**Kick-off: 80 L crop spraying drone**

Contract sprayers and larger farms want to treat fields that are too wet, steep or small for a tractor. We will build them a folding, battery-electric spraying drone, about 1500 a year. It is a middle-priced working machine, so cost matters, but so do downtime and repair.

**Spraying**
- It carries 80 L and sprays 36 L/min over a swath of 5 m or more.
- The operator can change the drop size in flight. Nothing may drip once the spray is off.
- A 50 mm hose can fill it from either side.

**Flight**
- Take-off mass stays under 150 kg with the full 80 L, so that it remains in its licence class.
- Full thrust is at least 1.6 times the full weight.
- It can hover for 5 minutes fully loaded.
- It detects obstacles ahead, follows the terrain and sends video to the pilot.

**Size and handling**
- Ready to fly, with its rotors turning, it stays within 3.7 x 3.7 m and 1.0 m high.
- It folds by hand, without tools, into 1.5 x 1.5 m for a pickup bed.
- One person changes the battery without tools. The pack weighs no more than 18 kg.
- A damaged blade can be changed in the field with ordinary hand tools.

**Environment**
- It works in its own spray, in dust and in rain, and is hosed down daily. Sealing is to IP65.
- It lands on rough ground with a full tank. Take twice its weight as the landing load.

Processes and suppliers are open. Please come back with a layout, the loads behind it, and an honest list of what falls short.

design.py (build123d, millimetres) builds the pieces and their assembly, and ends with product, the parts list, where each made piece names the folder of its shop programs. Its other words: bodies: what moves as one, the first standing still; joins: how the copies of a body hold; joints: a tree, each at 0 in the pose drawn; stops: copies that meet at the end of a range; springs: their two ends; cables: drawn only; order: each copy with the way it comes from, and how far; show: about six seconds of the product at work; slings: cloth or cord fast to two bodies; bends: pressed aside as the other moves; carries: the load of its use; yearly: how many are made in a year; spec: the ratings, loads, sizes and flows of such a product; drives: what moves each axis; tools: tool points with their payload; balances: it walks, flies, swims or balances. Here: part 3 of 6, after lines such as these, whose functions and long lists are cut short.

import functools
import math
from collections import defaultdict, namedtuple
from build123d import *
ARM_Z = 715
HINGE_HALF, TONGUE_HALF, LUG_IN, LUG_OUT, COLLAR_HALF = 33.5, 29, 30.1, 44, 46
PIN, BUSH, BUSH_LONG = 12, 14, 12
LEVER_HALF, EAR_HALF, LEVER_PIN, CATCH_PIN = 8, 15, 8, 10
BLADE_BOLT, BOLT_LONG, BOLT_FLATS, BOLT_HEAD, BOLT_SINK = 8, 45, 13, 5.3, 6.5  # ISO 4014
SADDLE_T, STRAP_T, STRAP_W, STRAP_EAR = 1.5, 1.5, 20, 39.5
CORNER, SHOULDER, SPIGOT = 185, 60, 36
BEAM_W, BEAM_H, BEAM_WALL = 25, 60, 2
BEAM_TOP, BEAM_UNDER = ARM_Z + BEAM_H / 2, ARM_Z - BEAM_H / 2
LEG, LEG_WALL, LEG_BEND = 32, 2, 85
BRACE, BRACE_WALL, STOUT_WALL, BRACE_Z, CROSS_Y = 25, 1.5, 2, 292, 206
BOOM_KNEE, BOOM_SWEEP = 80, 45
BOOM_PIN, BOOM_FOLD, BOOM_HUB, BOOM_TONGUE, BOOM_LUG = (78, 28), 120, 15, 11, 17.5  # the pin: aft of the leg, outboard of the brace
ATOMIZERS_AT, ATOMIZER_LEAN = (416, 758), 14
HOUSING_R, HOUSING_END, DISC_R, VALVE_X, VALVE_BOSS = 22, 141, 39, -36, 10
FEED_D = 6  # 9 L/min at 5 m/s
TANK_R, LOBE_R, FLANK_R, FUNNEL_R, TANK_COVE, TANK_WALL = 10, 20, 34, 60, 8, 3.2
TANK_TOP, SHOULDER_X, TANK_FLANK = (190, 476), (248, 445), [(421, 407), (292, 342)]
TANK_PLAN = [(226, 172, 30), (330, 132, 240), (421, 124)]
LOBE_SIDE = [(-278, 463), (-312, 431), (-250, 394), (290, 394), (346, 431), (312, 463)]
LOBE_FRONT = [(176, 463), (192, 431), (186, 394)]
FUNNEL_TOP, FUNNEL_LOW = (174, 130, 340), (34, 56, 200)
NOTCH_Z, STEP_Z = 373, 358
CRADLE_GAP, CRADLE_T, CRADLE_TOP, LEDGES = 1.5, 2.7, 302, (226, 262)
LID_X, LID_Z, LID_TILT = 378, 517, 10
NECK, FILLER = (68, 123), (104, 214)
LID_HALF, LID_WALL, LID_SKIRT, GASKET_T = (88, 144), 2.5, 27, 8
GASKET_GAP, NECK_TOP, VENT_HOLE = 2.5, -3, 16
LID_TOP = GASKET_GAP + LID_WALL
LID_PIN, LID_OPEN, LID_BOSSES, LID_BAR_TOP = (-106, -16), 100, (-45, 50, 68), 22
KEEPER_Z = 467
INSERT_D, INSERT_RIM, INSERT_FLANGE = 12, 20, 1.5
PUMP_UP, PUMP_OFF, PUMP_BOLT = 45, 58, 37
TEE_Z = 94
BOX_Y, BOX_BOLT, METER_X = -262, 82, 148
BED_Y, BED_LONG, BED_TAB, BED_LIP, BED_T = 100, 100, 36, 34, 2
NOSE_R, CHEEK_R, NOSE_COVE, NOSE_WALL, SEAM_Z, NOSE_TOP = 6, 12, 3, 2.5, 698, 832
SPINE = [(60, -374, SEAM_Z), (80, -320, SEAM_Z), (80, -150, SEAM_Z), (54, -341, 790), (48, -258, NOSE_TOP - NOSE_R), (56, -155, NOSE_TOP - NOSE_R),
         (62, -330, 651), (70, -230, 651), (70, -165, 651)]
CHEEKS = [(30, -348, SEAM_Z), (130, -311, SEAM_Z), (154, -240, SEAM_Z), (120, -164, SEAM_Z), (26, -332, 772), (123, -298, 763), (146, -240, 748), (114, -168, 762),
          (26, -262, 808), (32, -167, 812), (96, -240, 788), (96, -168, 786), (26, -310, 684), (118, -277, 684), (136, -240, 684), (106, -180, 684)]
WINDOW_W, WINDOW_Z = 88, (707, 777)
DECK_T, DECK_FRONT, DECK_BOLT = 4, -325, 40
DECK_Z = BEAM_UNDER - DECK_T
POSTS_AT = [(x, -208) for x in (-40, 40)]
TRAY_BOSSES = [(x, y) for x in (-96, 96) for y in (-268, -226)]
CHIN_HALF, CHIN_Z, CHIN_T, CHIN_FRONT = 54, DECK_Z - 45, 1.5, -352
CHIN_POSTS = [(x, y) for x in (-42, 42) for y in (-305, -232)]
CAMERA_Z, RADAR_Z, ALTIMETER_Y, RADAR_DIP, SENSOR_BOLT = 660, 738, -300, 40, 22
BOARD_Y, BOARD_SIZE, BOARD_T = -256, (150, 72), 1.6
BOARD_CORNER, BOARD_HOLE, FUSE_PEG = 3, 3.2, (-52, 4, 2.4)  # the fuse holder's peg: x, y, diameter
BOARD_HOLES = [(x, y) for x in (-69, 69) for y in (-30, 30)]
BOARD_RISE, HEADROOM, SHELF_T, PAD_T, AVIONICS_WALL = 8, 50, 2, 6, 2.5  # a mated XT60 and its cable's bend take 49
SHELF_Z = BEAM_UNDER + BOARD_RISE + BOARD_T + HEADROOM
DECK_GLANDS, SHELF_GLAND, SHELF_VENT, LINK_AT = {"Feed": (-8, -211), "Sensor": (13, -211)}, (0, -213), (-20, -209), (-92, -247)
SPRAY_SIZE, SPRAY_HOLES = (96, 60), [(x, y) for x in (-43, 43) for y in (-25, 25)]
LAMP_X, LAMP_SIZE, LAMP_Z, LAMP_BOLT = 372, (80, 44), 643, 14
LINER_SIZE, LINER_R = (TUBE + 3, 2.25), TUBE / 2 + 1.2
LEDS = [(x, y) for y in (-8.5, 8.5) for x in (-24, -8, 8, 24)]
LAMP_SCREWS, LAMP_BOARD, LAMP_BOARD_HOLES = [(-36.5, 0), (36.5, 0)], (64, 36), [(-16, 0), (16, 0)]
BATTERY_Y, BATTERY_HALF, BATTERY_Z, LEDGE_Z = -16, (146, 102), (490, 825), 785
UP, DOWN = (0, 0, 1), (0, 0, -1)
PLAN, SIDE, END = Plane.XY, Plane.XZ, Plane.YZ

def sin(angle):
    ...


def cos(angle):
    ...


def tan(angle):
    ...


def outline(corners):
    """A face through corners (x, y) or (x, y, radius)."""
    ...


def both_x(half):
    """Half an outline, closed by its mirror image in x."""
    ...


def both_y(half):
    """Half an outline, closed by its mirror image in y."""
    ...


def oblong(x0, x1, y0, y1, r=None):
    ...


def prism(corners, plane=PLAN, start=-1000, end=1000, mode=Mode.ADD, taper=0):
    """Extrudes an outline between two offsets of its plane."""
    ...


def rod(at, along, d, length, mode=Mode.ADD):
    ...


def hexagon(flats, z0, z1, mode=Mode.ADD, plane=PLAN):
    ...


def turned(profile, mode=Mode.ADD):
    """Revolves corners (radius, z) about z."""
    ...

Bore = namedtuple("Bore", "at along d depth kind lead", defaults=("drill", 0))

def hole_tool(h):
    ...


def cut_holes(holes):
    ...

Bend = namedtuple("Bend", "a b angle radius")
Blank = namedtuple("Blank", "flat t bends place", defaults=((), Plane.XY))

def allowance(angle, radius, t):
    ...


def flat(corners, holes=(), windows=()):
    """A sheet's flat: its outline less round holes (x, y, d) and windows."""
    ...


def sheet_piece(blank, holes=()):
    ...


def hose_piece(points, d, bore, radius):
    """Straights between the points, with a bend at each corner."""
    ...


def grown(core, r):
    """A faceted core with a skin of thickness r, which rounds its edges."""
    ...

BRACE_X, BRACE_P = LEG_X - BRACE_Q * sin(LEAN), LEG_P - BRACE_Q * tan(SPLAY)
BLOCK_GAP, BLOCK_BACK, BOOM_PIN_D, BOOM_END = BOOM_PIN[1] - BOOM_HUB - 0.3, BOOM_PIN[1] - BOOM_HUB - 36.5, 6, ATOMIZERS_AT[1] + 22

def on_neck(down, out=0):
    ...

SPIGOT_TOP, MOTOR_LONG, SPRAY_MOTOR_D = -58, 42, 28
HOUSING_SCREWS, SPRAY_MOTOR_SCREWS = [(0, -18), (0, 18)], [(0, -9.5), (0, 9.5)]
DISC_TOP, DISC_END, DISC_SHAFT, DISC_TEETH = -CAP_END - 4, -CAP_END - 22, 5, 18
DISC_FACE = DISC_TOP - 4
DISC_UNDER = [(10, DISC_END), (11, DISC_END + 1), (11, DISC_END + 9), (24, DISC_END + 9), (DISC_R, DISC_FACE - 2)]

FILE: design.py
DISC_DISH = [(DISC_R - 4, DISC_TOP), (DISC_R - 4, DISC_FACE), (DISC_SHAFT / 2 + 0.01, DISC_FACE)]
DISC_PIN, DISC_PIN_LONG, DISC_PIN_Z = 2, 16, DISC_END + 4.5
DISC_HOLES = [Bore((11, 0, DISC_PIN_Z), (-1, 0, 0), DISC_PIN, 22)]


def make_spray_disc():
    """The teeth of its rim shear the film into drops. A cross pin drives it and keeps it on the shaft."""
    with BuildPart() as part:
        turned([*DISC_UNDER, (DISC_R, DISC_TOP), *DISC_DISH, (DISC_SHAFT / 2 + 0.01, DISC_END)])
        with BuildSketch(PLAN.offset(DISC_FACE)):
            with PolarLocations(DISC_R - 2, DISC_TEETH):
                Rectangle(8, 7)
        extrude(amount=DISC_TOP - DISC_FACE, mode=Mode.SUBTRACT)
        cut_holes(DISC_HOLES)
    return part.part


# ---------------------------------------------------------------- tank and lids
LID_PLANE = Plane((LID_X, 0, LID_Z), x_dir=(cos(LID_TILT), 0, -sin(LID_TILT)), z_dir=(sin(LID_TILT), 0, cos(LID_TILT)))
SHOULDER_W = -32
TANK_ROOF = [TANK_TOP, *[(x, LID_Z + (SHOULDER_W - TANK_R) / cos(LID_TILT) - (x - LID_X) * tan(LID_TILT)) for x in (SHOULDER_X[0], SHOULDER_X[1] + 10)]]
TANK_SIDE, TANK_UNDER, SUMP_Z = TANK_FLANK[0][0] + FLANK_R, TANK_FLANK[1][1] - FLANK_R, FUNNEL_LOW[2] - FUNNEL_R
HINGE_SCREWS = [(LID_PIN[0], -12), (LID_PIN[0], 12)]
PUMP_SEAT = CRADLE_GAP + CRADLE_T + 0.08  # the formed guard thins less here than at its rim
PUMP_AT = Vector(190, 0, 190 - (FUNNEL_LOW[0] - FUNNEL_LOW[2]) - (FUNNEL_R + PUMP_SEAT + PUMP_OFF) / cos(45))
PUMP_PLANE = Plane(PUMP_AT, x_dir=(cos(45), 0, -sin(45)), z_dir=(cos(45), 0, sin(45)))
FUNNEL_FRONT = Vector(0, FUNNEL_LOW[2] - FUNNEL_TOP[2], FUNNEL_LOW[1] - FUNNEL_TOP[1]).normalized()
GAUGE_HOLE, SUMP_HOLE = 20, 40
SUMP_FLANGE = 27
GAUGE_AT = Vector(0, -FUNNEL_LOW[1], FUNNEL_LOW[2]) + Vector(0, FUNNEL_FRONT.Z, -FUNNEL_FRONT.Y) * 18 + FUNNEL_FRONT * FUNNEL_R


def half_turn(v):
    return Vector(v).rotate(Axis.Z, 180)


def side_mounts():
    """The threaded inserts of one side, each as its place and the way out of the tank."""
    return [*[(LID_PLANE.from_local_coords((u, v, SHOULDER_W)), LID_PLANE.z_dir) for u, v in HINGE_SCREWS],
            (Vector(TANK_SIDE, 0, KEEPER_Z), Vector(1, 0, 0)),
            *[(PUMP_PLANE.from_local_coords((-PUMP_OFF - PUMP_SEAT, y, PUMP_UP)), PUMP_PLANE.x_dir) for y in (-PUMP_BOLT, PUMP_BOLT)],
            *[(Vector(BRACE_X - BED_TAB, y, TANK_UNDER), Vector(DOWN)) for y in (-BED_Y, BED_Y)]]


TANK_MOUNTS = [*side_mounts(), *[(half_turn(p), half_turn(n)) for p, n in side_mounts()],
               *[(Vector(x, BOX_Y, NOTCH_Z - TANK_R), Vector(DOWN)) for x in (-BOX_BOLT, BOX_BOLT)], *[(Vector(x, BOX_Y - 22, STEP_Z - TANK_R), Vector(DOWN)) for x in (-METER_X, METER_X)]]
TANK_HOLES = [*[Bore(p, -n, INSERT_D, TANK_WALL + 1) for p, n in TANK_MOUNTS], Bore((0, 0, SUMP_Z), UP, SUMP_HOLE, TANK_WALL + 1), Bore(GAUGE_AT, -FUNNEL_FRONT, GAUGE_HOLE, TANK_WALL + 1)]
FILLER_OUTLINE = oblong(-FILLER[0] / 2, FILLER[0] / 2, -FILLER[1] / 2, FILLER[1] / 2, 16)


def funnel_half(z):
    f = (z - FUNNEL_LOW[2]) / (FUNNEL_TOP[2] - FUNNEL_LOW[2])
    return [low + f * (high - low) for low, high in zip(FUNNEL_LOW[:2], FUNNEL_TOP[:2])]


def funnel_core(top=FUNNEL_TOP[2]):
    x, y = funnel_half(top)
    with BuildPart() as part:
        prism(both_x([(FUNNEL_LOW[0], FUNNEL_LOW[2]), (x, top)]), SIDE)
        prism(both_x([(FUNNEL_LOW[1], FUNNEL_LOW[2]), (y, top)]), END, mode=Mode.INTERSECT)
    return part.part


@functools.cache
def tank_swell():
    """Two shoulders with dished flanks, each with a neck and a pad for the keeper; a stepped lobe fore and aft; a round funnel to the sump: 83 L."""
    with BuildPart() as flanks:
        prism(both_x([(TANK_FLANK[0][0], LID_Z), *TANK_FLANK]), SIDE)
        prism(both_y(both_x(TANK_PLAN[::-1])), mode=Mode.INTERSECT)
    with BuildPart() as shoulders:
        add(grown(flanks.part, FLANK_R - TANK_R))
        prism(both_x([*TANK_ROOF, (TANK_ROOF[-1][0], BRACE_Z)]), SIDE, mode=Mode.INTERSECT)
    with BuildPart() as neck:
        prism(oblong(-NECK[0], NECK[0], -NECK[1], NECK[1], 8), LID_PLANE, SHOULDER_W - TANK_R - 8, NECK_TOP - TANK_R)
    with BuildPart() as pad:
        prism(oblong(SHOULDER_X[1] - 20, SHOULDER_X[1], -20, 20), PLAN, KEEPER_Z - 30, KEEPER_Z + 15)
    with BuildPart() as lobes:
        prism(LOBE_SIDE, END)
        prism(both_x(LOBE_FRONT), SIDE, mode=Mode.INTERSECT)
    with BuildPart() as front:
        prism(both_x([(168, 420), (168, STEP_Z), (124, STEP_Z), (106, NOTCH_Z)]), SIDE, 100, 304)
    with BuildPart() as rear:
        prism([(100, 420), (332, 420), (318, 345), (100, 335)], END, -174, 174)
    small = [shoulders.part, front.part, rear.part, *[core.part.rotate(Axis.Z, turn) for core in (neck, pad) for turn in (0, 180)]]
    with BuildPart() as part:
        add([grown(core, r + TANK_COVE) for core, r in (*((core, TANK_R) for core in small), (lobes.part, LOBE_R), (funnel_core(), FUNNEL_R))])
    return part.part


def tank_form():
    """Grown too far and taken back, which leaves a cove in every inside corner."""
    return grown(tank_swell(), -TANK_COVE)


def tank_room():
    return grown(tank_swell(), -TANK_COVE - TANK_WALL)


def make_tank():
    with BuildPart() as filler:
        prism(FILLER_OUTLINE, LID_PLANE, NECK_TOP - TANK_WALL - 1, NECK_TOP + 1)
    with BuildPart() as part:
        add(tank_form())
        add([tank_room(), filler.part, filler.part.rotate(Axis.Z, 180), *map(hole_tool, TANK_HOLES)], mode=Mode.SUBTRACT)
    return part.part


CRADLE_OUT = CRADLE_GAP + CRADLE_T
CRADLE_HOLES = [*[Bore(p + n * CRADLE_OUT, -n, 6.6, CRADLE_T + 1) for p, n in TANK_MOUNTS if p.Z < CRADLE_TOP],
                Bore((0, 0, SUMP_Z - CRADLE_OUT), UP, 2 * SUMP_FLANGE + 2, CRADLE_T + 1), Bore(GAUGE_AT + FUNNEL_FRONT * CRADLE_OUT, -FUNNEL_FRONT, 25, CRADLE_T + 1)]


def cradle_form(skin=0):
    with BuildPart() as part:
        add(grown(funnel_core(CRADLE_TOP + 60), FUNNEL_R + CRADLE_GAP + skin))
        for z in LEDGES:
            x, y = funnel_half(z - FUNNEL_R * FUNNEL_FRONT.Z)
            y -= FUNNEL_R * FUNNEL_FRONT.Y
            with BuildPart(mode=Mode.PRIVATE) as ledge:
                prism(oblong(-x, x, -y - 2, y + 2, 40), PLAN, z + 30, z, taper=8)
            add(grown(ledge.part, 6 + skin))
    return part.part


def make_belly_guard():
    """Keeps crops and stones off the funnel."""
    with BuildPart() as part:
        add(cradle_form(CRADLE_T))
        add(cradle_form(), mode=Mode.SUBTRACT)
        split(bisect_by=PLAN.offset(CRADLE_TOP), keep=Keep.BOTTOM)
        cut_holes(CRADLE_HOLES)
    return part.part


BED_TOP = TANK_UNDER - BRACE_Z
BED_HOLES = [Bore((-BED_TAB, BED_TOP - INSERT_FLANGE, 0), (0, -1, 0), 6.6, BED_T)]


def bed_section():
    """About the brace's axis: a ring that is open below, a seat for the tank's floor and flank, and a tab under the insert."""
    (x1, z1), (x0, z0) = TANK_FLANK
    rise, top, t, low = math.degrees(math.atan2(z1 - z0, x1 - x0)), BED_TOP, BED_T, BED_TOP - INSERT_FLANGE
    knee, step, r = x0 - BRACE_X + FLANK_R * tan(rise / 2), INSERT_RIM / 2 + 1 - BED_TAB, BRACE / 2 + 0.15
    lip = Vector(knee + BED_LIP * cos(rise), top + BED_LIP * sin(rise))
    out, mouth = r + t, tan(22.5)
    ring = [(out, top - t, 2), (out, -out * mouth, out), (out * cos(45), -out * sin(45)), (r * cos(45), -r * sin(45)), (r, -r * mouth, r), (r, r, r)]
    return [(-BED_TAB - 8, low - t), (-BED_TAB - 8, low), (step - 1, low), (step + 0.5, top), (knee, top, FLANK_R), (lip.X, lip.Y), (lip.X + t * sin(rise), lip.Y - t * cos(rise)),
            (knee + t * tan(rise / 2) + 9 * cos(rise), top - t + 9 * sin(rise)), (out, top - t - 2, 3), *both_x(ring[1:]), (-out, top - t, 2), (step + 1.5, top - t), (step, low - t)]


def make_tank_saddle():
    """Cut from an extrusion. Each spreads a quarter of the full tank over 70 x 100, across the edge where the floor turns up."""
    with BuildPart() as part:
        prism(bed_section(), PLAN, -BED_LONG / 2, BED_LONG / 2)
        cut_holes(BED_HOLES)
    return part.part


SUMP_LONG, SUMP_BORE, SUMP_THREAD, SUMP_PITCH = 28, 32, 48, 2  # M48 x 2
SUMP_PROFILE = [(SUMP_THREAD / 2 - 1.3, -SUMP_LONG), (SUMP_THREAD / 2, 1.3 - SUMP_LONG), (SUMP_THREAD / 2, -4), (SUMP_FLANGE, -4), (SUMP_FLANGE, 0)]
SUMP_SEAL, SUMP_RECESS = (SUMP_BORE + 0.5, 38, 2.5), [(20.2, -SUMP_LONG), (20.2, 2 - SUMP_LONG), (SUMP_BORE / 2, 2 - SUMP_LONG)]
SUMP_SPIGOT = [(SUMP_HOLE / 2 - 0.6, 3), (SUMP_HOLE / 2 - 0.03, 2.4), (SUMP_HOLE / 2 - 0.03, 0)]


def make_sump_boss():
    """Spin-welded under the funnel; the tee's union nut screws on its outside."""
    with BuildPart() as part:
        turned([*SUMP_RECESS[::-1], *SUMP_PROFILE, *SUMP_SPIGOT[::-1], (SUMP_BORE / 2, SUMP_SPIGOT[0][1])])
    return part.part


def sump_seal_blank():
    bore, d, t = SUMP_SEAL
    return Blank(Face(Wire.make_circle(d / 2), [Wire.make_circle(bore / 2)]), t)


def make_sump_seal():
    """The tee's flange lands on the boss at any angle, and squeezes this by a fifth; it fills four fifths of its recess."""
    return sheet_piece(sump_seal_blank())


CATCH_T, BAR_SHEET, BAR_WALL, BAR_SIDE, BAR_NOSE = 0.8, 2, 2.5, 25, 85
LID_BOSS_TOP = LID_BAR_TOP - BAR_WALL
GASKET_IN = (60, 115)

def lid_form():
    x, y = LID_HALF
    with BuildPart() as part:
        prism(oblong(-x, x, -y, y, 22), PLAN, -LID_SKIRT, LID_TOP, taper=1.5)
        fillet(part.faces().sort_by(Axis.Z)[-1].edges(), 4)
        for u in LID_BOSSES:
            add(Solid.make_cone(4.7, 4.4, LID_BOSS_TOP - LID_TOP, Plane((u, 0, LID_TOP))))
            add(Solid.make_cone(1.6, 1.75, LID_BOSS_TOP - LID_TOP + 0.5, Plane((u, 0, LID_TOP - 0.5))), mode=Mode.SUBTRACT)
        for v in (-110, -75, 75, 110):
            prism(oblong(-62, 62, v - 1.2, v + 1.2), PLAN, LID_TOP, LID_TOP + 1.5, taper=5)
        with BuildPart() as rim:
            prism(oblong(6 - x, x - 6, 6 - y, y - 6, 16), PLAN, LID_TOP, LID_TOP + 2, taper=5)
            for gap in (oblong(8 - x, x - 8, 8 - y, y - 8, 14), oblong(-x, x, -BAR_SIDE - 3, BAR_SIDE + 3)):
                prism(gap, PLAN, LID_TOP + 2, LID_TOP, Mode.SUBTRACT, taper=5)
    return part.part


def make_lid():
    x, y = (half - LID_WALL for half in LID_HALF)
    with BuildPart() as room:
        prism(oblong(-x, x, -y, y, 22 - LID_WALL), PLAN, -LID_SKIRT, GASKET_GAP, taper=1.5)
        fillet(room.faces().sort_by(Axis.Z)[-1].edges(), 1.5)
    x, y = GASKET_IN
    with BuildPart() as rib:
        prism(oblong(-x, x, -y, y, 8), PLAN, GASKET_GAP - 3, GASKET_GAP)
        prism(oblong(1.5 - x, x - 1.5, 1.5 - y, y - 1.5, 6.5), mode=Mode.SUBTRACT)
    with BuildPart() as part:
        add(lid_form())
        add(room.part, mode=Mode.SUBTRACT)
        add(rib.part)
        rod((0, 0, GASKET_GAP), UP, VENT_HOLE, LID_WALL, Mode.SUBTRACT)
    return part.part


def lid_gasket_blank():
    x, y = (half - 0.3 for half in GASKET_IN)
    return Blank(flat(oblong(-NECK[0], NECK[0], -NECK[1], NECK[1], 10), windows=[oblong(-x, x, -y, y, 7.7)]), GASKET_T)


def make_lid_gasket():
    """Closed-cell foam, stretched over the lid's rib; 120 N at the hasp squeeze it by 30%."""
    return sheet_piece(lid_gasket_blank())


def flange_flat(line, side, corners, start):
    """Corners (along, away from the base) of a flange, laid flat beyond its bend; start is where the straight part begins."""
    return [(c[0], side * (line + c[1] - start), *c[2:]) for c in corners]


BRACKET_BASE = SHOULDER_W + INSERT_FLANGE
LID_BRACKET_HOLES = [Bore((LID_PIN[0], -BAR_SIDE - 2.5, LID_PIN[1]), (0, 1, 0), 6.2, 2 * BAR_SIDE + 5)]
BAR_TAIL = LID_PIN[0] - (LID_PIN[1] - BRACKET_BASE - BAR_SHEET + (LID_BOSS_TOP - LID_PIN[1]) * cos(LID_OPEN)) / sin(LID_OPEN)


def bar_plan(inset=0):
    tail = [(BAR_TAIL - 6, BAR_SIDE - inset)] if inset > 2 else [(BAR_TAIL - 0.5, BAR_SIDE - 2 - inset), (BAR_TAIL + 1.5, BAR_SIDE - inset)]  # clears the bracket's bends
    return both_y([*tail, (-76, BAR_SIDE - inset, 30), (-56, 20 - inset, 30), (14, 20 - inset, 30), (36, BAR_SIDE - inset, 30), (BAR_NOSE - inset, BAR_SIDE - inset, 10 - inset)])


def bar_cores():
    return [Solid.make_cylinder(3.1, 4.5, Plane((LID_PIN[0], side * BAR_SIDE, LID_PIN[1]), z_dir=(0, -side, 0))) for side in (1, -1)]


def make_lid_bar():
    """A waisted lever over the lid, with a hump over the hinge; its tail stops on the bracket when the lid stands open."""
    (u, w), top, low = LID_PIN, LID_BAR_TOP, LID_PIN[1] - 9
    rail = [(BAR_TAIL + 1, top), (u + 2, top + 6, 5), (u + 22, top + 6, 10), (u + 40, top + 2, 20), (8, top + 2, 20), (24, top + 4.5, 12), (58, top + 4.5, 12), (BAR_NOSE + 1, top + 0.5)]
    arches = [corner for a, b in ((44, -26), (-56, -76)) for corner in ((a, LID_TOP), (a - 7, LID_TOP + 9, 4), (b + 7, LID_TOP + 9, 4), (b, LID_TOP))]
    with BuildPart() as channel:
        loft([PLAN.offset(z) * outline(bar_plan(3 + (z - low) * tan(0.7))) for z in (low, LID_BOSS_TOP)], ruled=True)
        fillet(channel.faces().sort_by(Axis.Z)[-1].edges().sort_by(Axis.X)[1:], 1.2)
    with BuildPart() as part:
        loft([PLAN.offset(z) * outline(bar_plan(abs(z - LID_BOSS_TOP) * tan(0.7))) for z in (low, LID_BOSS_TOP, top + 7)], ruled=True)
        prism([*rail, (BAR_NOSE + 1, LID_TOP), *arches, (-LID_HALF[0] - 3, LID_TOP, 2), (u + 9, low + 1, 7), (BAR_TAIL + 0.4, low + 1, 6), (BAR_TAIL, LID_BOSS_TOP)], SIDE, mode=Mode.INTERSECT)
        add([channel.part, *bar_cores()], mode=Mode.SUBTRACT)
        loft([PLAN.offset(z) * outline([(x + 8 * (x > 50), y, *r) for x, y, *r in bar_plan(inset)]) for z, inset in ((top, 3.2), (top + 7, 2.6))], ruled=True, mode=Mode.SUBTRACT)
        for a, b, half in ((-98, -66, 13), (-32, -2, 10), (4, 34, 10)):
            prism(oblong(a, b, -half, half, 6), PLAN, top, LID_BOSS_TOP, Mode.SUBTRACT, 3)
        cut_holes([Bore((x, 0, top), DOWN, 4.5, BAR_WALL) for x in LID_BOSSES])
    return part.part


def lid_bracket_blank():
    t, (u, w) = BAR_SHEET, LID_PIN
    bend, half, high = allowance(90, t, t), BAR_SIDE + 0.5 - t, w - BRACKET_BASE + 8
    cheek = [(u + 11, 2 * t), (u + 8, high, 7), (u - 8, high, 7), (u - 42, 11), (u - 42, 2 * t)]
    corners = [(u + 11, half), *flange_flat(half + bend, 1, cheek, 2 * t), (u - 42, half)]
    bends = [Bend((u - 42, half + bend / 2), (u + 11, half + bend / 2), 90, t), Bend((u + 11, -half - bend / 2), (u - 42, -half - bend / 2), 90, t)]
    return Blank(flat(both_y(corners), [(x, y, 6.6) for x, y in HINGE_SCREWS]), t, bends, PLAN.offset(BRACKET_BASE))


def make_lid_bracket():
    return sheet_piece(lid_bracket_blank(), LID_BRACKET_HOLES)


HASP_U, HASP_HALF = LID_HALF[0] + 1.5, 14


def lid_catch_blank():
    """A short spring hasp over the bar's nose: its eye snaps over the keeper's head, and the flared tab lifts it off."""
    t, r = CATCH_T, 4
    start, corner = LID_BOSSES[1] - 8, HASP_U - r
    first = corner + allowance(90, r, t) / 2
    eye = first + allowance(90, r, t) / 2 + LID_BAR_TOP - r + (LID_PLANE.from_local_coords((HASP_U, 0, 0)).Z - KEEPER_Z) / cos(LID_TILT) - 0.35
    second = eye + 7 + allowance(80, r, t) / 2
    corners = both_y([(start, HASP_HALF, 4), (second + 17, HASP_HALF, 6)])
    bends = [Bend((x, HASP_HALF), (x, -HASP_HALF), angle, r) for x, angle in ((second, 80), (first, -90))]
    return Blank(flat(corners, [*[(u, 0, 4.5) for u in LID_BOSSES[1:]], (eye, 0, 10.8)]), t, bends, PLAN.offset(LID_BAR_TOP))


def make_lid_catch():
    return sheet_piece(lid_catch_blank())


BOX_DEEP, BOX_RIM, BOX_WALL, BOX_BOSS, BOX_OUTLET, BOX_OUTLETS, BOX_HOLE = 66, 42, 2.5, 9.5, 54, (-20, 0, 20), 16  # 54 over the board: a mated XT60 and its cable's bend take 52.5
BOX_DRAFT = 3
BOX_LID_T, BREATHER = 1.5, 6
BOX_Z = NOTCH_Z - TANK_R - INSERT_FLANGE - BOX_LID_T - 1.6  # a washer on each screw sets the gasket's squeeze
GLANDS = {"Supply": [(0, 0, 7)], "Signal": [(0, 2.7, 4), (0, -2.7, 4)], "Pump": [(0, 2.6, 6), (0, -3.6, 4)], "Boom": [(-2, -3.1, 5), (-2, 3.1, 5), (3.6, 0, 3)],  # x, y, diameter
          "Feed": [(-2.5, 0, 7), (3.2, -2.4, 4), (3.2, 2.4, 4)], "Sensor": [(4 * cos(72 * k), 4 * sin(72 * k), d) for k, d in enumerate((3, 4, 4, 4, 3))],
          "Shelf": [(x, y, 4) for x in (-3, 3) for y in (-3, 3)]}


def spray_box_form():
    with BuildPart() as part:
        prism(oblong(-73, 73, -39, 39, 10), PLAN, 0, BOX_DEEP, taper=BOX_DRAFT)
        fillet(part.faces().sort_by(Axis.Z)[-1].edges(), 5)
        prism(oblong(-BOX_BOLT - 10, BOX_BOLT + 10, -BOX_RIM, BOX_RIM, 10), PLAN, 0, 3, taper=2)
        fillet(part.faces().filter_by(PLAN).sort_by(Axis.Z)[1].inner_wires()[0].edges(), 1.2)
        for x in (-62, 62):
            prism(oblong(x - 0.9, x + 0.9, -41, 41), PLAN, 3, BOX_DEEP - 18, taper=0.5)
    return part.part


def make_spray_box():
    """Hangs rim up under the tank's front lobe, and houses the spray board."""
    with BuildPart() as room:
        prism(oblong(BOX_WALL - 73, 73 - BOX_WALL, BOX_WALL - 39, 39 - BOX_WALL, 10 - BOX_WALL), PLAN, 0, BOX_DEEP - BOX_WALL, taper=BOX_DRAFT)
        fillet(room.faces().sort_by(Axis.Z)[-1].edges(), 5 - BOX_WALL)
    seat = BOX_DEEP - BOX_WALL - BOX_BOSS
    with BuildPart() as part:
        add(spray_box_form())
        add(room.part, mode=Mode.SUBTRACT)
        for x, y in SPRAY_HOLES:
            add(Solid.make_cone(3, 3.2, BOX_BOSS, Plane((x, y, seat))))
            add(Solid.make_cone(1.25, 1.15, BOX_BOSS, Plane((x, y, seat))), mode=Mode.SUBTRACT)
        cut_holes([*[Bore((x, 0, 0), UP, 6.6, 3) for x in (-BOX_BOLT, BOX_BOLT)], *[Bore((x, y, BOX_DEEP), DOWN, BOX_HOLE, BOX_WALL + 1) for x in (-BOX_OUTLET, BOX_OUTLET) for y in BOX_OUTLETS],
                   Bore((0, 0, BOX_DEEP), DOWN, BREATHER, BOX_WALL + 1)])
    return part.part


def box_gasket_blank():
    return Blank(flat(oblong(-BOX_BOLT - 10, BOX_BOLT + 10, -BOX_RIM, BOX_RIM, 10), [(x, 0, 13) for x in (-BOX_BOLT, BOX_BOLT)], [oblong(-70.5, 70.5, -36.5, 36.5, 7.5)]), 2.5)


def make_box_gasket():
    return sheet_piece(box_gasket_blank())


def box_lid_blank():
    """Stands off the cold tank by the inserts' flanges; its skirts stiffen it and shed what drips."""
    t, r, half = BOX_LID_T, 1.5, BOX_BOLT + 10
    line = BOX_RIM + allowance(90, r, t) / 2
    bends = [Bend((-half, line), (half, line), -90, r), Bend((half, -line), (-half, -line), -90, r)]
    return Blank(flat(oblong(-half, half, -line - 9, line + 9, 2), [(x, 0, 6.6) for x in (-BOX_BOLT, BOX_BOLT)]), t, bends)


def make_box_lid():
    return sheet_piece(box_lid_blank())


def board(size, holes, pegs=()):
    with BuildPart() as part:
        prism(oblong(-size[0] / 2, size[0] / 2, -size[1] / 2, size[1] / 2, BOARD_CORNER), PLAN, 0, BOARD_T)
        cut_holes([Bore((x, y, 0), UP, d, BOARD_T) for x, y, d in [*((*at, BOARD_HOLE) for at in holes), *pegs]])
    return part.part


def make_spray_board():
    return board(SPRAY_SIZE, SPRAY_HOLES)


# ---------------------------------------------------------------- nose and lamps
FRAME_FRONT, HOOD_Z, SOCKET_HALF = -CORNER - BEAM_W / 2, 761, 52
FACE_LEAN = math.degrees(math.atan2(SPINE[3][1] - SPINE[0][1], SPINE[3][2] - SPINE[0][2]))
FACE_PLANE = Plane(Vector(0, *SPINE[0][1:]), x_dir=(1, 0, 0), z_dir=(0, -cos(FACE_LEAN), sin(FACE_LEAN))).offset(NOSE_R)
WINDOW = oblong(-WINDOW_W / 2, WINDOW_W / 2, *WINDOW_Z, 6)


@functools.cache
def nose_form(inset=0):
    """Grown too far and taken back, which blends the cheeks into the spine."""
    with BuildPart() as swell:
        add([grown(ConvexPolyhedron(both_x(points), align=Align.NONE, mode=Mode.PRIVATE), r + NOSE_COVE) for points, r in ((SPINE, NOSE_R), (CHEEKS, CHEEK_R))])
    return grown(swell.part, -NOSE_COVE - inset)


@functools.cache
def nose_shell():
    """Both halves, before the room that the frame takes is cut."""
    with BuildPart() as part:
        add(nose_form())
        add(nose_form(NOSE_WALL), mode=Mode.SUBTRACT)
    return part.part


FRAME_ROOM = both_x([(260, -50), (260, -228), (139, -228), (139, FRAME_FRONT - 6)])


def make_canopy():
    with BuildPart() as part:
        add(nose_shell())
        split(bisect_by=PLAN.offset(SEAM_Z))
        prism(both_x(FRAME_ROOM[:2]), PLAN, SEAM_Z - 1, HOOD_Z, Mode.SUBTRACT, taper=2)
        prism(oblong(-SOCKET_HALF - 4, SOCKET_HALF + 4, -175, -100), PLAN, HOOD_Z - 1, LEDGE_Z + 8, Mode.SUBTRACT, taper=2)
        prism(WINDOW, SIDE, 340, 400, Mode.SUBTRACT)
        cut_holes([Bore((x, y, NOSE_TOP), DOWN, 5.5, NOSE_WALL + 1) for x, y in POSTS_AT])
    return part.part


TRAY_FLOOR = CHEEKS[-1][2] - CHEEK_R + NOSE_WALL


def make_nose_tray():
    with BuildPart() as part:
        add(nose_shell())
        split(bisect_by=PLAN.offset(SEAM_Z), keep=Keep.BOTTOM)
        prism(FRAME_ROOM, PLAN, SEAM_Z + 1, CHIN_Z, Mode.SUBTRACT, taper=2)
        for side in (1, -1):
            prism(oblong(side * 119, side * 200, -236, -100), PLAN, SEAM_Z + 1, CHIN_Z, Mode.SUBTRACT, taper=1)
        prism(oblong(-CHIN_HALF - 4, CHIN_HALF + 4, CHIN_FRONT - 15, -100), PLAN, SEAM_Z - 8, CHIN_Z, Mode.SUBTRACT, taper=1)
        for x, y in TRAY_BOSSES:
            add(Solid.make_cone(3.4, 3.2, DECK_Z - TRAY_FLOOR, Plane((x, y, TRAY_FLOOR))))
            add(Solid.make_cone(1.15, 1.25, DECK_Z - TRAY_FLOOR + 0.5, Plane((x, y, TRAY_FLOOR - 0.5))), mode=Mode.SUBTRACT)
    return part.part


def window_outline(grow):
    low, high = ((z - FACE_PLANE.origin.Z) / cos(FACE_LEAN) + lift for z, lift in zip(WINDOW_Z, (NOSE_WALL * tan(FACE_LEAN), 0)))
    return oblong(-WINDOW_W / 2 - grow, WINDOW_W / 2 + grow, low - grow, high + grow, max(6 + grow, 2))


def radar_pane_blank():
    return Blank(flat(window_outline(5)), 1.5)


def make_radar_pane():
    return sheet_piece(radar_pane_blank())


def radar_bezel_blank():
    return Blank(flat(window_outline(-0.5), windows=[window_outline(-5.5)]), 2)


def make_radar_bezel():
    return sheet_piece(radar_bezel_blank())


DECK_HOLES = [*[Bore((x, y + BOARD_Y, BEAM_UNDER), DOWN, 3, DECK_T, "tap") for x, y in BOARD_HOLES], *[Bore((x, y, BEAM_UNDER), DOWN, 4, DECK_T, "tap") for x, y in CHIN_POSTS]]
DECK_SLOT = (58, -207, 12)


def nose_deck_blank():
    """Bolts under the front beam; the radar stands on its upturned tongue."""
    t, bend = DECK_T, allowance(90, 4, DECK_T)
    line = DECK_FRONT + t + 4 - bend / 2
    up = lambda z: line - bend / 2 - (z - BEAM_UNDER - 4)
    corners = both_x([(84, FRAME_FRONT + BEAM_W, 3), (84, -206, 3), (106, -216, 3), (106, -278, 6), (82, -298, 6), (52, -312, 4), (36, -312, 2), (36, up(RADAR_Z + 14), 5)])
    holes = [*[(x, -CORNER, 6.6) for x in (-DECK_BOLT, DECK_BOLT)], *[(x, y, 5.5) for x, y in POSTS_AT], *[(x, y, 4) for x, y in TRAY_BOSSES], DECK_SLOT, (*LINK_AT, 4.5),
             *[(x, y, BOX_HOLE) for x, y in DECK_GLANDS.values()], *[(x, up(RADAR_Z), 4.5) for x in (-SENSOR_BOLT, SENSOR_BOLT)]]
    return Blank(flat(corners, holes), t, [Bend((36, line), (-36, line), 90, 4)], PLAN.offset(DECK_Z))


def make_nose_deck():
    return sheet_piece(nose_deck_blank(), DECK_HOLES)


def chin_plate_blank():
    """Closes the nose from below, and carries camera and terrain radar."""
    t, r, rear = CHIN_T, 2, -224
    bend, x, y, high = allowance(90, r, t), CHIN_HALF - t - r, CHIN_FRONT + t + r, 41
    corners = both_x([(x, rear), (x + bend + high, rear, 2), (x + bend + high, y + 5, 2), (x, y + 5), (x - 2, y + 5), (x - 2, y - bend - high, 2)])
    bends = [Bend((x + bend / 2, rear), (x + bend / 2, y + 5), 90, r), Bend((-x - bend / 2, y + 5), (-x - bend / 2, rear), 90, r), Bend((x - 2, y - bend / 2), (2 - x, y - bend / 2), 90, r)]
    eye = y - bend - (CAMERA_Z - CHIN_Z - r)
    holes = [*[(u, v, 4.5) for u, v in CHIN_POSTS], *[(u, v, 4.5) for u in (-SENSOR_BOLT, SENSOR_BOLT) for v in (ALTIMETER_Y, eye)], (0, eye, 12), (0, ALTIMETER_Y + 12, 8)]
    return Blank(flat(corners, holes), t, bends, PLAN.offset(CHIN_Z - t))


def make_chin_plate():
    return sheet_piece(chin_plate_blank())


POST_LONG, POST_OD = NOSE_TOP - NOSE_WALL - BEAM_UNDER, 12
POST_HOLES = [Bore((0, 0, 0), UP, 5, 14, "blind tap"), Bore((0, 0, POST_LONG), DOWN, 5, 14, "blind tap")]


def make_canopy_post():
    with BuildPart() as part:
        rod((0, 0, 0), UP, POST_OD, POST_LONG)
        cut_holes(POST_HOLES)
    return part.part


def make_power_board():
    return board(BOARD_SIZE, BOARD_HOLES, [FUSE_PEG])


AVIONICS_TOP = SHELF_Z - 2


def avionics_outline(grow=AVIONICS_WALL):
    """Round the power board, with a bay between the posts for the glands."""
    x, y, bay = BOARD_SIZE[0] / 2 + 2 + grow, BOARD_SIZE[1] / 2 + 2 + grow, 30.5 + grow
    return both_x([(x, BOARD_Y - y, 3 + grow), (x, BOARD_Y + y, 3 + grow), (bay, BOARD_Y + y, 5 - grow), (bay, FRAME_FRONT - 3 + grow, 3 + grow)])


def avionics_form(grow=AVIONICS_WALL):
    with BuildPart() as part:
        prism(avionics_outline(grow), PLAN, AVIONICS_TOP, BEAM_UNDER, taper=1)
    return part.part


def make_avionics_box():
    """The canopy only sheds the spray. This wall, sealed on the deck and shut by the shelf, keeps the power board and its plugs dry."""
    with BuildPart() as part:
        add(avionics_form())
        add(avionics_form(0), mode=Mode.SUBTRACT)
    return part.part


def avionics_gasket_blank():
    """The board's standoffs set its squeeze at a third."""
    return Blank(flat(avionics_outline(), windows=[avionics_outline(-1.5)]), 3)


def make_avionics_gasket():
    return sheet_piece(avionics_gasket_blank())


def avionics_shelf_blank():
    return Blank(flat(avionics_outline(), [*[(x, y + BOARD_Y, 3.4) for x, y in BOARD_HOLES], (*SHELF_GLAND, BOX_HOLE), (*SHELF_VENT, BREATHER)]), SHELF_T)


def make_avionics_shelf():
    return sheet_piece(avionics_shelf_blank())


def damper_pad_blank():
    return Blank(flat(oblong(-63, 63, -26, 26, 4)), PAD_T)


def make_damper_pad():
    return sheet_piece(damper_pad_blank())


LAMP_DEEP, LAMP_FLOOR, LAMP_TOP = 20, -2, ARM_Z - LINER_R - 4 - LAMP_Z
LAMP_NECK_SCREWS = [side * LAMP_BOLT / cos(45) for side in (-1, 1)]
LAMP_FACE = oblong(-LAMP_SIZE[0] / 2, LAMP_SIZE[0] / 2, -LAMP_SIZE[1] / 2, LAMP_SIZE[1] / 2, 6)
LAMP_HOLES = [*[Bore((x, -LAMP_DEEP / 2, z), (0, 1, 0), 3, 8, "blind tap") for x, z in LAMP_SCREWS], *[Bore((x, LAMP_FLOOR, z), (0, 1, 0), 3, 6, "blind tap") for x, z in LAMP_BOARD_HOLES],
              Bore((0, LAMP_FLOOR, 0), (0, 1, 0), 5, LAMP_DEEP / 2 - LAMP_FLOOR), *[Bore((x, 0, LAMP_TOP), DOWN, 4, 10, "blind tap") for x in LAMP_NECK_SCREWS]]


def make_lamp_housing():
    x, z = (side / 2 for side in LAMP_SIZE)
    with BuildPart() as part:
        prism(both_x([(x, -z, 6), (x, z, 6), (25, z, 5.5), (25, LAMP_TOP)]), SIDE, -LAMP_DEEP / 2, LAMP_DEEP / 2)
        prism(oblong(-33, 33, -19, 19, 3.5), SIDE, -LAMP_FLOOR, LAMP_DEEP / 2, Mode.SUBTRACT)
        for fin in (-33, -24.5, -8, 8, 24.5, 33):
            prism(oblong(fin - 3, fin + 3, -19, 19, 2.9), SIDE, -LAMP_DEEP / 2, -1, Mode.SUBTRACT)
        cut_holes(LAMP_HOLES)
    return part.part


def make_lamp_board():
    return board(LAMP_BOARD, [*LAMP_BOARD_HOLES, (0, 0)])


def lamp_pane_blank():
    return Blank(flat(LAMP_FACE, [(x, y, 3.4) for x, y in LAMP_SCREWS]), 2)


def make_lamp_pane():
    return sheet_piece(lamp_pane_blank())


def lamp_mask_blank():
    return Blank(flat(LAMP_FACE, [*[(x, y, 3.4) for x, y in LAMP_SCREWS], *[(x, y, 10) for x, y in LEDS]]), 1.5)


def make_lamp_mask():
    return sheet_piece(lamp_mask_blank())


LAMP_SADDLE_HOLES = [Bore((0, y, 4), DOWN, 4, 4, "tap") for y in (-STRAP_EAR, STRAP_EAR)]


def lamp_saddle_blank():
    """The lamp takes one diagonal of its holes on the left arm, and the other on the right."""
    return Blank(flat(both_y(both_x([(22, 22, 5), (10, 46.5, 4)])), [(x, y, 4.5) for x in (-LAMP_BOLT, LAMP_BOLT) for y in (-LAMP_BOLT, LAMP_BOLT)]), 4)


def make_lamp_saddle():
    return sheet_piece(lamp_saddle_blank(), LAMP_SADDLE_HOLES)


# ---------------------------------------------------------------- bought parts
CAP_HEAD = {3: (5.5, 3, 2.5), 4: (7, 4, 3), 5: (8.5, 5, 4), 6: (10, 6, 5), 8: (13, 8, 6)}  # ISO 4762: across, high, key
BUTTON_HEAD = {3: (5.7, 1.65, 2), 4: (7.6, 2.2, 2.5), 5: (9.5, 2.75, 3), 6: (10.5, 3.3, 4)}  # ISO 7380
LOCK_NUT = {4: (7, 3.2, 5), 5: (8, 4.7, 6.2), 6: (10, 5.2, 7), 8: (13, 6.8, 9.2)}  # ISO 10511: flats, hexagon, high
PAN_HEAD = {3: (5.7, 2.5), 4.2: (8, 3.5)}
E_CLIP = {6: (5, 11, 0.7), 8: (6, 12, 0.7), 10: (8, 16, 1), 12: (9, 18.5, 1.1)}  # DIN 6799, by the pin: groove, outside, thick
PINS = {"Lid pin": (6, 2 * BAR_SIDE + 5), "Boom pin": (BOOM_PIN_D, 2 * BOOM_LUG), "Lever pin": (LEVER_PIN, 2 * EAR_HALF), "Catch pin": (CATCH_PIN, 2 * LUG_OUT)}  # diameter, grip


def revolved(profile):
    with BuildPart() as part:
        turned(profile)
    return part.part


def make_screw(d, length):
    across, high, key = CAP_HEAD[d]
    with BuildPart() as part:
        turned([(0, -length), (d / 2, -length), (d / 2, 0), (across / 2, 0), (across / 2, high), (0, high)])
        hexagon(key, high / 2, high, Mode.SUBTRACT)
    return part.part


def make_button_screw(d, length):
    across, high, key = BUTTON_HEAD[d]
    with BuildPart() as part:
        turned([(0, -length), (d / 2, -length), (d / 2, 0), (across / 2, 0), (across / 2, high / 4), (key * 0.7, high), (0, high)])
        hexagon(key, high / 3, high, Mode.SUBTRACT)
    return part.part


def make_tapping_screw(d, length):
    across, high = PAN_HEAD[d]
    return revolved([(0, -length), (d / 10, -length), (d / 2, 0.8 * d - length), (d / 2, 0), (across / 2, 0), (across / 2, high / 2), (across / 3, high), (0, high)])


def make_lock_nut(d):
    flats, body, high = LOCK_NUT[d]
    with BuildPart() as part:
        hexagon(flats, 0, body)
        rod((0, 0, 0), UP, 0.92 * flats, high)
        rod((0, 0, 0), UP, d, high, Mode.SUBTRACT)
    return part.part


def make_set_screw(d, length):
    return revolved(oblong(0, d / 2, -length, 0))


def make_standoff(d, length):
    with BuildPart() as part:
        hexagon(CAP_HEAD[d][0], 0, length)
        rod((0, 0, 0), DOWN, d, 6)
        rod((0, 0, length), DOWN, d, min(length - 1, 10), Mode.SUBTRACT)
    return part.part


def make_blade_bolt():
    with BuildPart() as part:
        hexagon(BOLT_FLATS, 0, BOLT_HEAD)
        rod((0, 0, 0), DOWN, BLADE_BOLT, BOLT_LONG)
    return part.part


def make_fold_bush():
    return revolved([(PIN / 2, 1), (10, 1), (10, 0), (BUSH / 2 + 0.02, 0), (BUSH / 2 + 0.02, 1 - BUSH_LONG), (PIN / 2, 1 - BUSH_LONG)])


def make_tank_insert():
    """Closed behind its thread; spinning fuses its flange and shank with the wall."""
    return revolved([(3, INSERT_FLANGE), (INSERT_RIM / 2, INSERT_FLANGE), (INSERT_RIM / 2, 0), (INSERT_D / 2, 0), (INSERT_D / 2, -18), (0, -18), (0, -16), (3, -16)])


def make_clevis_pin(d, grip):
    (groove, _, thick), r, low = E_CLIP[d], d / 2 - 0.02, -grip - 0.3
    return revolved([(0, 2), (r + 2, 2), (r + 2, 0), (r, 0), (r, low), (groove / 2, low), (groove / 2, low - thick - 0.05), (r, low - thick - 0.05), (r, low - 2.5), (r - 0.5, low - 3), (0, low - 3)])


def make_e_clip(d):
    groove, outside, thick = E_CLIP[d]
    with BuildPart() as part:
        turned(oblong(groove / 2, outside / 2, 0, thick))
        prism(oblong(0, outside, -0.42 * groove, 0.42 * groove), mode=Mode.SUBTRACT)
    return part.part


HOSE_DROP, LEAD_DROP, HOSE_CLIPS, CLIP_EAR = 36, 21, (120, 163), (19, 3)
BOOM_PLUG_AT, BOOM_PLUG_HALF = sum(HOSE_CLIPS) / 2, 36
BRACE_CLIPS = (-42, 42)
EYE_LEADS = [(-2.6, 0), (2.6, 0), (0, 3.6)]  # two motor leads and the valves' lead in a clip's eye: across, down
BOOM_TIES, BOOM_BUNDLE, BRACE_TIES, BRACE_BUNDLE = (525, 615), 22, (125, 185), 35  # places along the tube, and the bundle's angle under the level


def hose_clip(ear):
    """Hose and plug snap out of it, for service."""
    with BuildPart() as part:
        rod((-6, 0, 0), (1, 0, 0), BRACE + 5, 12)
        prism(oblong(-9, 9, -HOSE_DROP - 9, -10, 6), END, -6, 6)
        if ear:
            z, half = CLIP_EAR
            prism(both_x([(6, 0), (6, z + 5, 5)]), SIDE, -half, half)
            prism(oblong(-6, 6, -0.5, 0.5), PLAN, 0, z + 5, Mode.SUBTRACT)
            rod((0, -half, z), (0, 1, 0), 4.5, 2 * half, Mode.SUBTRACT)
        for drop, d in ((0, BRACE), (LEAD_DROP, 12), (HOSE_DROP, 14.2)):
            rod((-6, 0, -drop), (1, 0, 0), d, 12, Mode.SUBTRACT)
        prism(oblong(-5.5, 5.5, -HOSE_DROP - 10, -HOSE_DROP), END, mode=Mode.SUBTRACT)
        prism(oblong(-10, 0, -LEAD_DROP - 5, -LEAD_DROP + 5), END, mode=Mode.SUBTRACT)
    return part.part


def make_hose_clip():
    return hose_clip(False)


def make_screw_clip():
    """The last clip on a boom, which takes the pull on the hose coupling."""
    return hose_clip(True)


def make_boom_plug(way):
    """One half of the pair; their shoulders lie between the two clips."""
    return revolved([(r, way * z) for r, z in ((0, 0), (7.5, 0), (7.5, 13), (6, 15), (6, BOOM_PLUG_HALF), (0, BOOM_PLUG_HALF))])


def make_leg_tie():
    """Round the leg and the two leads that run down it. Its head and tail aren't drawn"""
    with BuildPart() as part:
        for grow, mode in ((1.2, Mode.ADD), (0, Mode.SUBTRACT)):
            rod((0, 0, -2.4), UP, LEG + 2 * grow, 4.8, mode)
            prism(oblong(0, LEG / 2 + 7.2 + grow, -6.5 - grow, 6.5 + grow, 3 + grow), PLAN, -2.4, 2.4, mode)
    return part.part


def make_tube_tie():
    """Round a brace or boom and the hose or leads that lie along it. Its head and tail aren't drawn"""
    with BuildPart() as part:
        for grow, mode in ((1.2, Mode.ADD), (0, Mode.SUBTRACT)):
            rod((0, 0, -2.4), UP, BRACE + 2 * grow, 4.8, mode)
            prism(both_y([(0, BRACE / 2 + grow - 0.1), (BRACE / 2 + BRANCH[0] + grow, 7 + grow, 6 + grow)]), PLAN, -2.4, 2.4, mode)
    return part.part


def in_tie(angle, out, across=0):
    """A place in a tie's bundle, from the tube's axis: y, z."""
    return (out * cos(angle) + across * sin(angle), across * cos(angle) - out * sin(angle))


def make_tube_plug():
    return revolved([(0, 2.5), (BRACE / 2 - 1, 2.5), (BRACE / 2, 0), (BRACE / 2 - BRACE_WALL + 0.35, 0), (BRACE / 2 - BRACE_WALL + 0.35, -10), (BRACE / 2 - BRACE_WALL - 1, -12), (0, -12)])


def make_spray_motor():
    with BuildPart() as part:
        turned([(DISC_SHAFT / 2 + 0.03, 0), (SPRAY_MOTOR_D / 2, 0), (SPRAY_MOTOR_D / 2, MOTOR_LONG), (0, MOTOR_LONG), (0, MOTOR_LONG - 2), (DISC_SHAFT / 2 + 0.03, MOTOR_LONG - 2),
                (DISC_SHAFT / 2 + 0.03, MOTOR_LONG - 7), (6.3, MOTOR_LONG - 7), (6.3, 7), (DISC_SHAFT / 2 + 0.03, 7)])
        cut_holes([Bore((x, y, 0), UP, 3, 7, "pocket") for x, y in SPRAY_MOTOR_SCREWS])
    return part.part


def make_spray_rotor():
    r = DISC_SHAFT / 2
    with BuildPart() as part:
        turned([(0, DISC_END + HOUSING_END), (r, DISC_END + HOUSING_END), (r, 7.05), (6, 7.05), (6, MOTOR_LONG - 7.05), (r, MOTOR_LONG - 7.05), (r, MOTOR_LONG - 2.5), (0, MOTOR_LONG - 2.5)])
        rod((-r, 0, DISC_PIN_Z + HOUSING_END), (1, 0, 0), DISC_PIN, DISC_SHAFT, Mode.SUBTRACT)
    return part.part


VALVE_LONG = 84
SUCTION, DELIVERY, BRANCH = (21, 16), (14, 10), (12, 8)  # hoses: outside, bore
BARB, TEE_HALF, HOSE_TEE_AT, HOSE_TEE_ARM, COUPLING_AT = 22, 43, 290, (16, 30), 38


def barb(hose):
    return hose[1] * 1.03


def make_valve():
    """In line, with its coil round the passage; heights are over the cap."""
    r = FEED_D / 2
    return revolved([(r, 0), (5, 0), (5, VALVE_BOSS), (10, VALVE_BOSS), (10, 20), (8.5, 21), (8.5, 38), (11, 39), (11, 68), (7, 72), (barb(BRANCH) / 2, 72), (barb(BRANCH) / 2, VALVE_LONG), (r, VALVE_LONG)])


PUMP_OUTLET, PUMP_BARB, PUMP_KNEE, HOSE_INSET = -36, (38, 52), 84, 24
DRIVER_AT, DRIVER_D, DRAIN_AT = (248, 182), 48, (211, 153)  # the feet of the driver's can and of the drain boss, which stand upright: x, z


TEE_TOP, TEE_LOW, NUT_LONG, DRAIN, DRAIN_LONG = SUMP_Z - SUMP_LONG - TEE_Z, -14, 12, 24, 6.5
STRAINER_LONG, STRAINER_BORE, STRAINER_ROWS, STRAINER_WINDOW = 105, 28, (31, 67.5), (50, 34.5)


def make_sump_tee():
    r, flange = STRAINER_BORE / 2, SUMP_THREAD / 2 - 1.5
    with BuildPart() as part:
        turned([(0, TEE_LOW), (17, TEE_LOW), (17, TEE_TOP - 3), (flange, TEE_TOP - 3), (flange, TEE_TOP), (r, TEE_TOP), (r, TEE_TOP + 6.5), (r - 0.5, TEE_TOP + 7), (0, TEE_TOP + 7)])
        for side in (1, -1):
            for d, length in ((24, TEE_HALF), (barb(SUCTION), TEE_HALF + BARB)):
                rod((0, 0, 0), (side, 0, 0), d, length)
            rod((side * (TEE_HALF - 12), 0, 0), (side, 0, 0), 29, 12)
        rod((0, 0, TEE_LOW), UP, DRAIN, 50, Mode.SUBTRACT)
        rod((-TEE_HALF - BARB, 0, 0), (1, 0, 0), 13, 2 * (TEE_HALF + BARB), Mode.SUBTRACT)
    return part.part


def make_sump_nut():
    """Ribbed for the hand. Until it is tight, the tee turns toward its pumps."""
    low, top, r = TEE_TOP - 5.7, TEE_TOP + NUT_LONG, SUMP_THREAD / 2
    with BuildPart() as part:
        turned([(17.2, low), (r + 3, low), (r + 3, top), (r, top), (r, TEE_TOP - 3), (17.2, TEE_TOP - 3)])
        with BuildSketch(PLAN.offset(low)):
            with PolarLocations(r + 3, 12):
                RectangleRounded(3, 4, 1)
        extrude(amount=top - low)
    return part.part


def make_drain_cap():
    with BuildPart() as part:
        rod((0, 0, TEE_LOW), UP, DRAIN, DRAIN_LONG)
        hexagon(30, TEE_LOW - 5, TEE_LOW)
    return part.part


def make_sump_strainer():
    """Stands 74 up in the tank, over what settles. 36 L/min pass its 6200 mm2 at 0.28 m/s; it drops out through the boss with the aircraft on its feet. Its mesh isn't drawn"""
    r, (angle, high) = SUMP_BORE / 2 - 0.2, STRAINER_WINDOW
    with BuildPart() as part:
        turned([(STRAINER_BORE / 2, TEE_TOP), (r, TEE_TOP), (r, TEE_TOP + STRAINER_LONG - 0.5), (r - 0.5, TEE_TOP + STRAINER_LONG), (STRAINER_BORE / 2, TEE_TOP + STRAINER_LONG)])
        for z in STRAINER_ROWS:
            with BuildSketch(PLAN.offset(TEE_TOP + z)):
                with PolarLocations(0, 6):
                    add(outline(both_y([(x, x * tan(angle / 2)) for x in (10, 20)])))
            extrude(amount=high, mode=Mode.SUBTRACT)
    return part.part


def make_suction_hose():
    return hose_piece([(TEE_HALF + 1, 0, TEE_Z), (PUMP_AT.X - PUMP_AT.Z + TEE_Z, 0, TEE_Z), PUMP_PLANE.from_local_coords((0, 0, -1))], *SUCTION, 80)


def make_pump_case():
    """The outlet leaves the chamber at its highest point, between the two webs of the foot, so that the air goes out ahead of the liquid."""
    with BuildPart() as part:
        turned([(0, -BARB), (barb(SUCTION) / 2, -BARB), (barb(SUCTION) / 2, 0), (17, 0), (17, 8), (31, 10), (33, 14), (33, 34), (25, 36), (25, 92), (21, 98), (0, 98)])
        with BuildSketch(PLAN.offset(0.5)):
            Circle(19)
            with PolarLocations(19, 10):
                Circle(2)
        extrude(amount=7)
        prism(oblong(-27, 27, -31, 31, 6), PLAN, 36, 44)
        with Locations((0, 0, 47)):
            with GridLocations(42, 50, 2, 2):
                Cylinder(3.5, 6)
        for z in (66, 74, 82):
            rod((0, 0, z), UP, 55, 3)
        for (x, z), steps in ((DRIVER_AT, ((DRIVER_D - 10, 5), (DRIVER_D, 14), (DRIVER_D - 4, 34))), (DRAIN_AT, ((20, 5), (32, 10), (26, 16)))):
            for d, high in steps:
                rod(PUMP_PLANE.to_local_coords(Vector(x, 0, z)), (-cos(45), 0, sin(45)), d, high)
                z += high
        prism(oblong(-PUMP_OFF, -PUMP_OFF + 4, -PUMP_BOLT - 9, PUMP_BOLT + 9), PLAN, PUMP_UP - 14, PUMP_UP + 14)
        for side in (1, -1):
            prism(oblong(-PUMP_OFF + 4, -5, side * 17, side * 23), PLAN, PUMP_UP - 14, PUMP_UP + 14)
        rod((PUMP_OUTLET, 0, 18), UP, 18, PUMP_BARB[0] - 18)
        rod((PUMP_OUTLET, 0, 18), UP, barb(DELIVERY), PUMP_BARB[1] - 18)
        turned([(0, -BARB), (6.5, -BARB), (6.5, 14), (29, 14), (29, 30), (4.03, 30), (4.03, 42), (11.3, 42), (11.3, 84), (4.03, 84), (4.03, 93), (0, 93)], Mode.SUBTRACT)
        rod((PUMP_OUTLET, 0, 21), UP, 8, 40, Mode.SUBTRACT)
        prism(oblong(PUMP_OUTLET, -20, -3.5, 3.5), PLAN, 21, 30, Mode.SUBTRACT)
        cut_holes([Bore((-PUMP_OFF, y, PUMP_UP), (1, 0, 0), 6.6, 4) for y in (-PUMP_BOLT, PUMP_BOLT)])
    return part.part

def make_pump_rotor():
    with BuildPart() as part:
        turned([(0, 22), (4, 22), (4, 26), (26, 26), (26, 29), (4, 29), (4, 42.05), (11, 42.05), (11, 83.95), (4, 83.95), (4, 92), (0, 92)])
        with BuildSketch(PLAN.offset(16)):
            with PolarLocations(0, 6):
                add(outline([(8, 0), (25, -7), (25.4, -5), (8.6, 2)]))
        extrude(amount=10)
    return part.part


METER_PORTS, METER_DEEP = (-14, 14), 46
METER_AT = Vector(METER_X, BOX_Y - 22, STEP_Z - TANK_R - INSERT_FLANGE)


def make_flowmeter():
    with BuildPart() as part:
        prism(oblong(-26, 26, -11, 48, 6), PLAN, -4, 0)
        prism(oblong(-26, 26, 12, 48, 6), PLAN, -32, -4)
        for x in METER_PORTS:
            rod((x, 24, -32), DOWN, barb(DELIVERY), METER_DEEP - 32)
            rod((x, 24, -18), DOWN, 7, METER_DEEP, Mode.SUBTRACT)
        rod((METER_PORTS[0] - 4, 24, -18), (1, 0, 0), 8, 36, Mode.SUBTRACT)
        rod((0, 0, 0), DOWN, 6.6, 4, Mode.SUBTRACT)
    return part.part


def meter_port(k, down):
    return METER_AT + Vector(METER_PORTS[k], 24, -down)


def boom_place(side=1):
    """The boom's axes, about the tank's middle."""
    return Pos(side * BRACE_X, BRACE_P + BOOM_KNEE, BRACE_Z) * Rot(0, 0, 90 - side * BOOM_SWEEP)


def handed(points, side):
    return [(side * p.X, p.Y, p.Z) for p in map(Vector, points)]


def make_pump_hose(side):
    """Never falls on its way from pump to flowmeter, so that it holds no air."""
    start, knee = (PUMP_PLANE.from_local_coords((PUMP_OUTLET, 0, z)) for z in (PUMP_BARB[0] + 1, PUMP_KNEE))
    under = meter_port(0, METER_AT.Z - knee.Z)
    return hose_piece(handed([start, knee, knee + Vector(0, -175), under, meter_port(0, 33)], side), *DELIVERY, 30)


JOINER_HALF, JOINER_CLAMP = 17, 10


def make_hose_joiner():
    r = DELIVERY[1] / 2 - 1
    return revolved(both_y([(r, JOINER_HALF), (barb(DELIVERY) / 2, JOINER_HALF), (barb(DELIVERY) / 2, 2), (7, 2)]))


def make_meter_hose(side):
    """Runs close under the front cross brace, and into the side brace's front clip."""
    z = BRACE_Z - HOSE_DROP
    return hose_piece(handed([meter_port(1, 33), meter_port(1, METER_AT.Z - z - 8), (BRACE_X, -165, z), (BRACE_X, -3, z)], side), *DELIVERY, 30)


def make_boom_hose(side):
    """Lies in the side brace's rear clip, passes inside the leg, and crosses the fold under its pin, so that its length hardly changes."""
    z, (aft, out) = BRACE_Z - HOSE_DROP, BOOM_PIN
    clip, end = ((boom_place() * Pos(x, 0, -HOSE_DROP)).position for x in (HOSE_CLIPS[0] - 25, HOSE_TEE_AT - COUPLING_AT - 1))
    run = [(BRACE_X, 3), (BRACE_X, 110), (BRACE_X - HOSE_INSET, 200), (BRACE_X - HOSE_INSET, BRACE_P + aft - 26), (BRACE_X + out + 16, BRACE_P + aft + 12)]
    return hose_piece(handed([*((x, y, z) for x, y in run), clip, end], side), *DELIVERY, 35)


def over_valve(k, rise):
    x, z = on_neck(HOUSING_END - VALVE_LONG - rise, VALVE_X)
    return (ATOMIZERS_AT[k] + x, 0, z)


def make_inner_hose():
    return hose_piece([*[(HOSE_TEE_AT + x, 0, -HOSE_DROP) for x in (HOSE_TEE_ARM[0] + 1, 42)], over_valve(0, 17), over_valve(0, -11)], *BRANCH, 24)


def make_outer_hose():
    """Passes behind the inner atomizer, and is tied along the boom."""
    fork = [(HOSE_TEE_AT + s * cos(45), s * sin(45), -HOSE_DROP) for s in (HOSE_TEE_ARM[0] + 1, 48)]
    tied = [(x, *in_tie(BOOM_BUNDLE, (BRACE + BRANCH[0]) / 2)) for x in (BOOM_TIES[0] - 10, BOOM_TIES[1] + 15)]
    return hose_piece([*fork, (440, fork[1][1], -12), *tied, (680, 4, -42), over_valve(1, 17), over_valve(1, -11)], *BRANCH, 24)


HOSE_TEE_PORTS = [(1, 0, 0), (cos(45), sin(45), 0)]


def make_hose_tee():
    """Its inlet is the socket of a quick coupling, with the release button below."""
    with BuildPart() as part:
        rod((0, 0, 0), (-1, 0, 0), DELIVERY[0] - 1, 8)
        rod((-8, 0, 0), (-1, 0, 0), 19, 24)
        prism(oblong(-30, -22, -5, 5, 2), PLAN, -12, 0)
        for way in HOSE_TEE_PORTS:
            rod((0, 0, 0), way, BRANCH[0] - 1, HOSE_TEE_ARM[0])
            rod((0, 0, 0), way, barb(BRANCH), HOSE_TEE_ARM[1])
        for way in HOSE_TEE_PORTS:
            rod(Vector(way) * -1, way, BRANCH[1] - 2, HOSE_TEE_ARM[1] + 1, Mode.SUBTRACT)
        rod((1, 0, 0), (-1, 0, 0), DELIVERY[1] - 2, 16, Mode.SUBTRACT)
        rod((-14, 0, 0), (-1, 0, 0), 12, 18, Mode.SUBTRACT)
    return part.part


def make_hose_plug():
    r, end = DELIVERY[1] / 2 - 1, COUPLING_AT + 14
    return revolved([(r, 14), (6, 14), (6, 32), (8, 32), (8, COUPLING_AT), (barb(DELIVERY) / 2, COUPLING_AT), (barb(DELIVERY) / 2, end), (r, end)])


def make_ear_clamp(d):
    with BuildPart() as part:
        rod((0, 0, -3.5), UP, d + 1, 7)
        prism(oblong(0, d / 2 + 2.5, -2.5, 2.5, 1), PLAN, -3.5, 3.5)
        rod((0, 0, -3.5), UP, d - 0.3, 7, Mode.SUBTRACT)
    return part.part
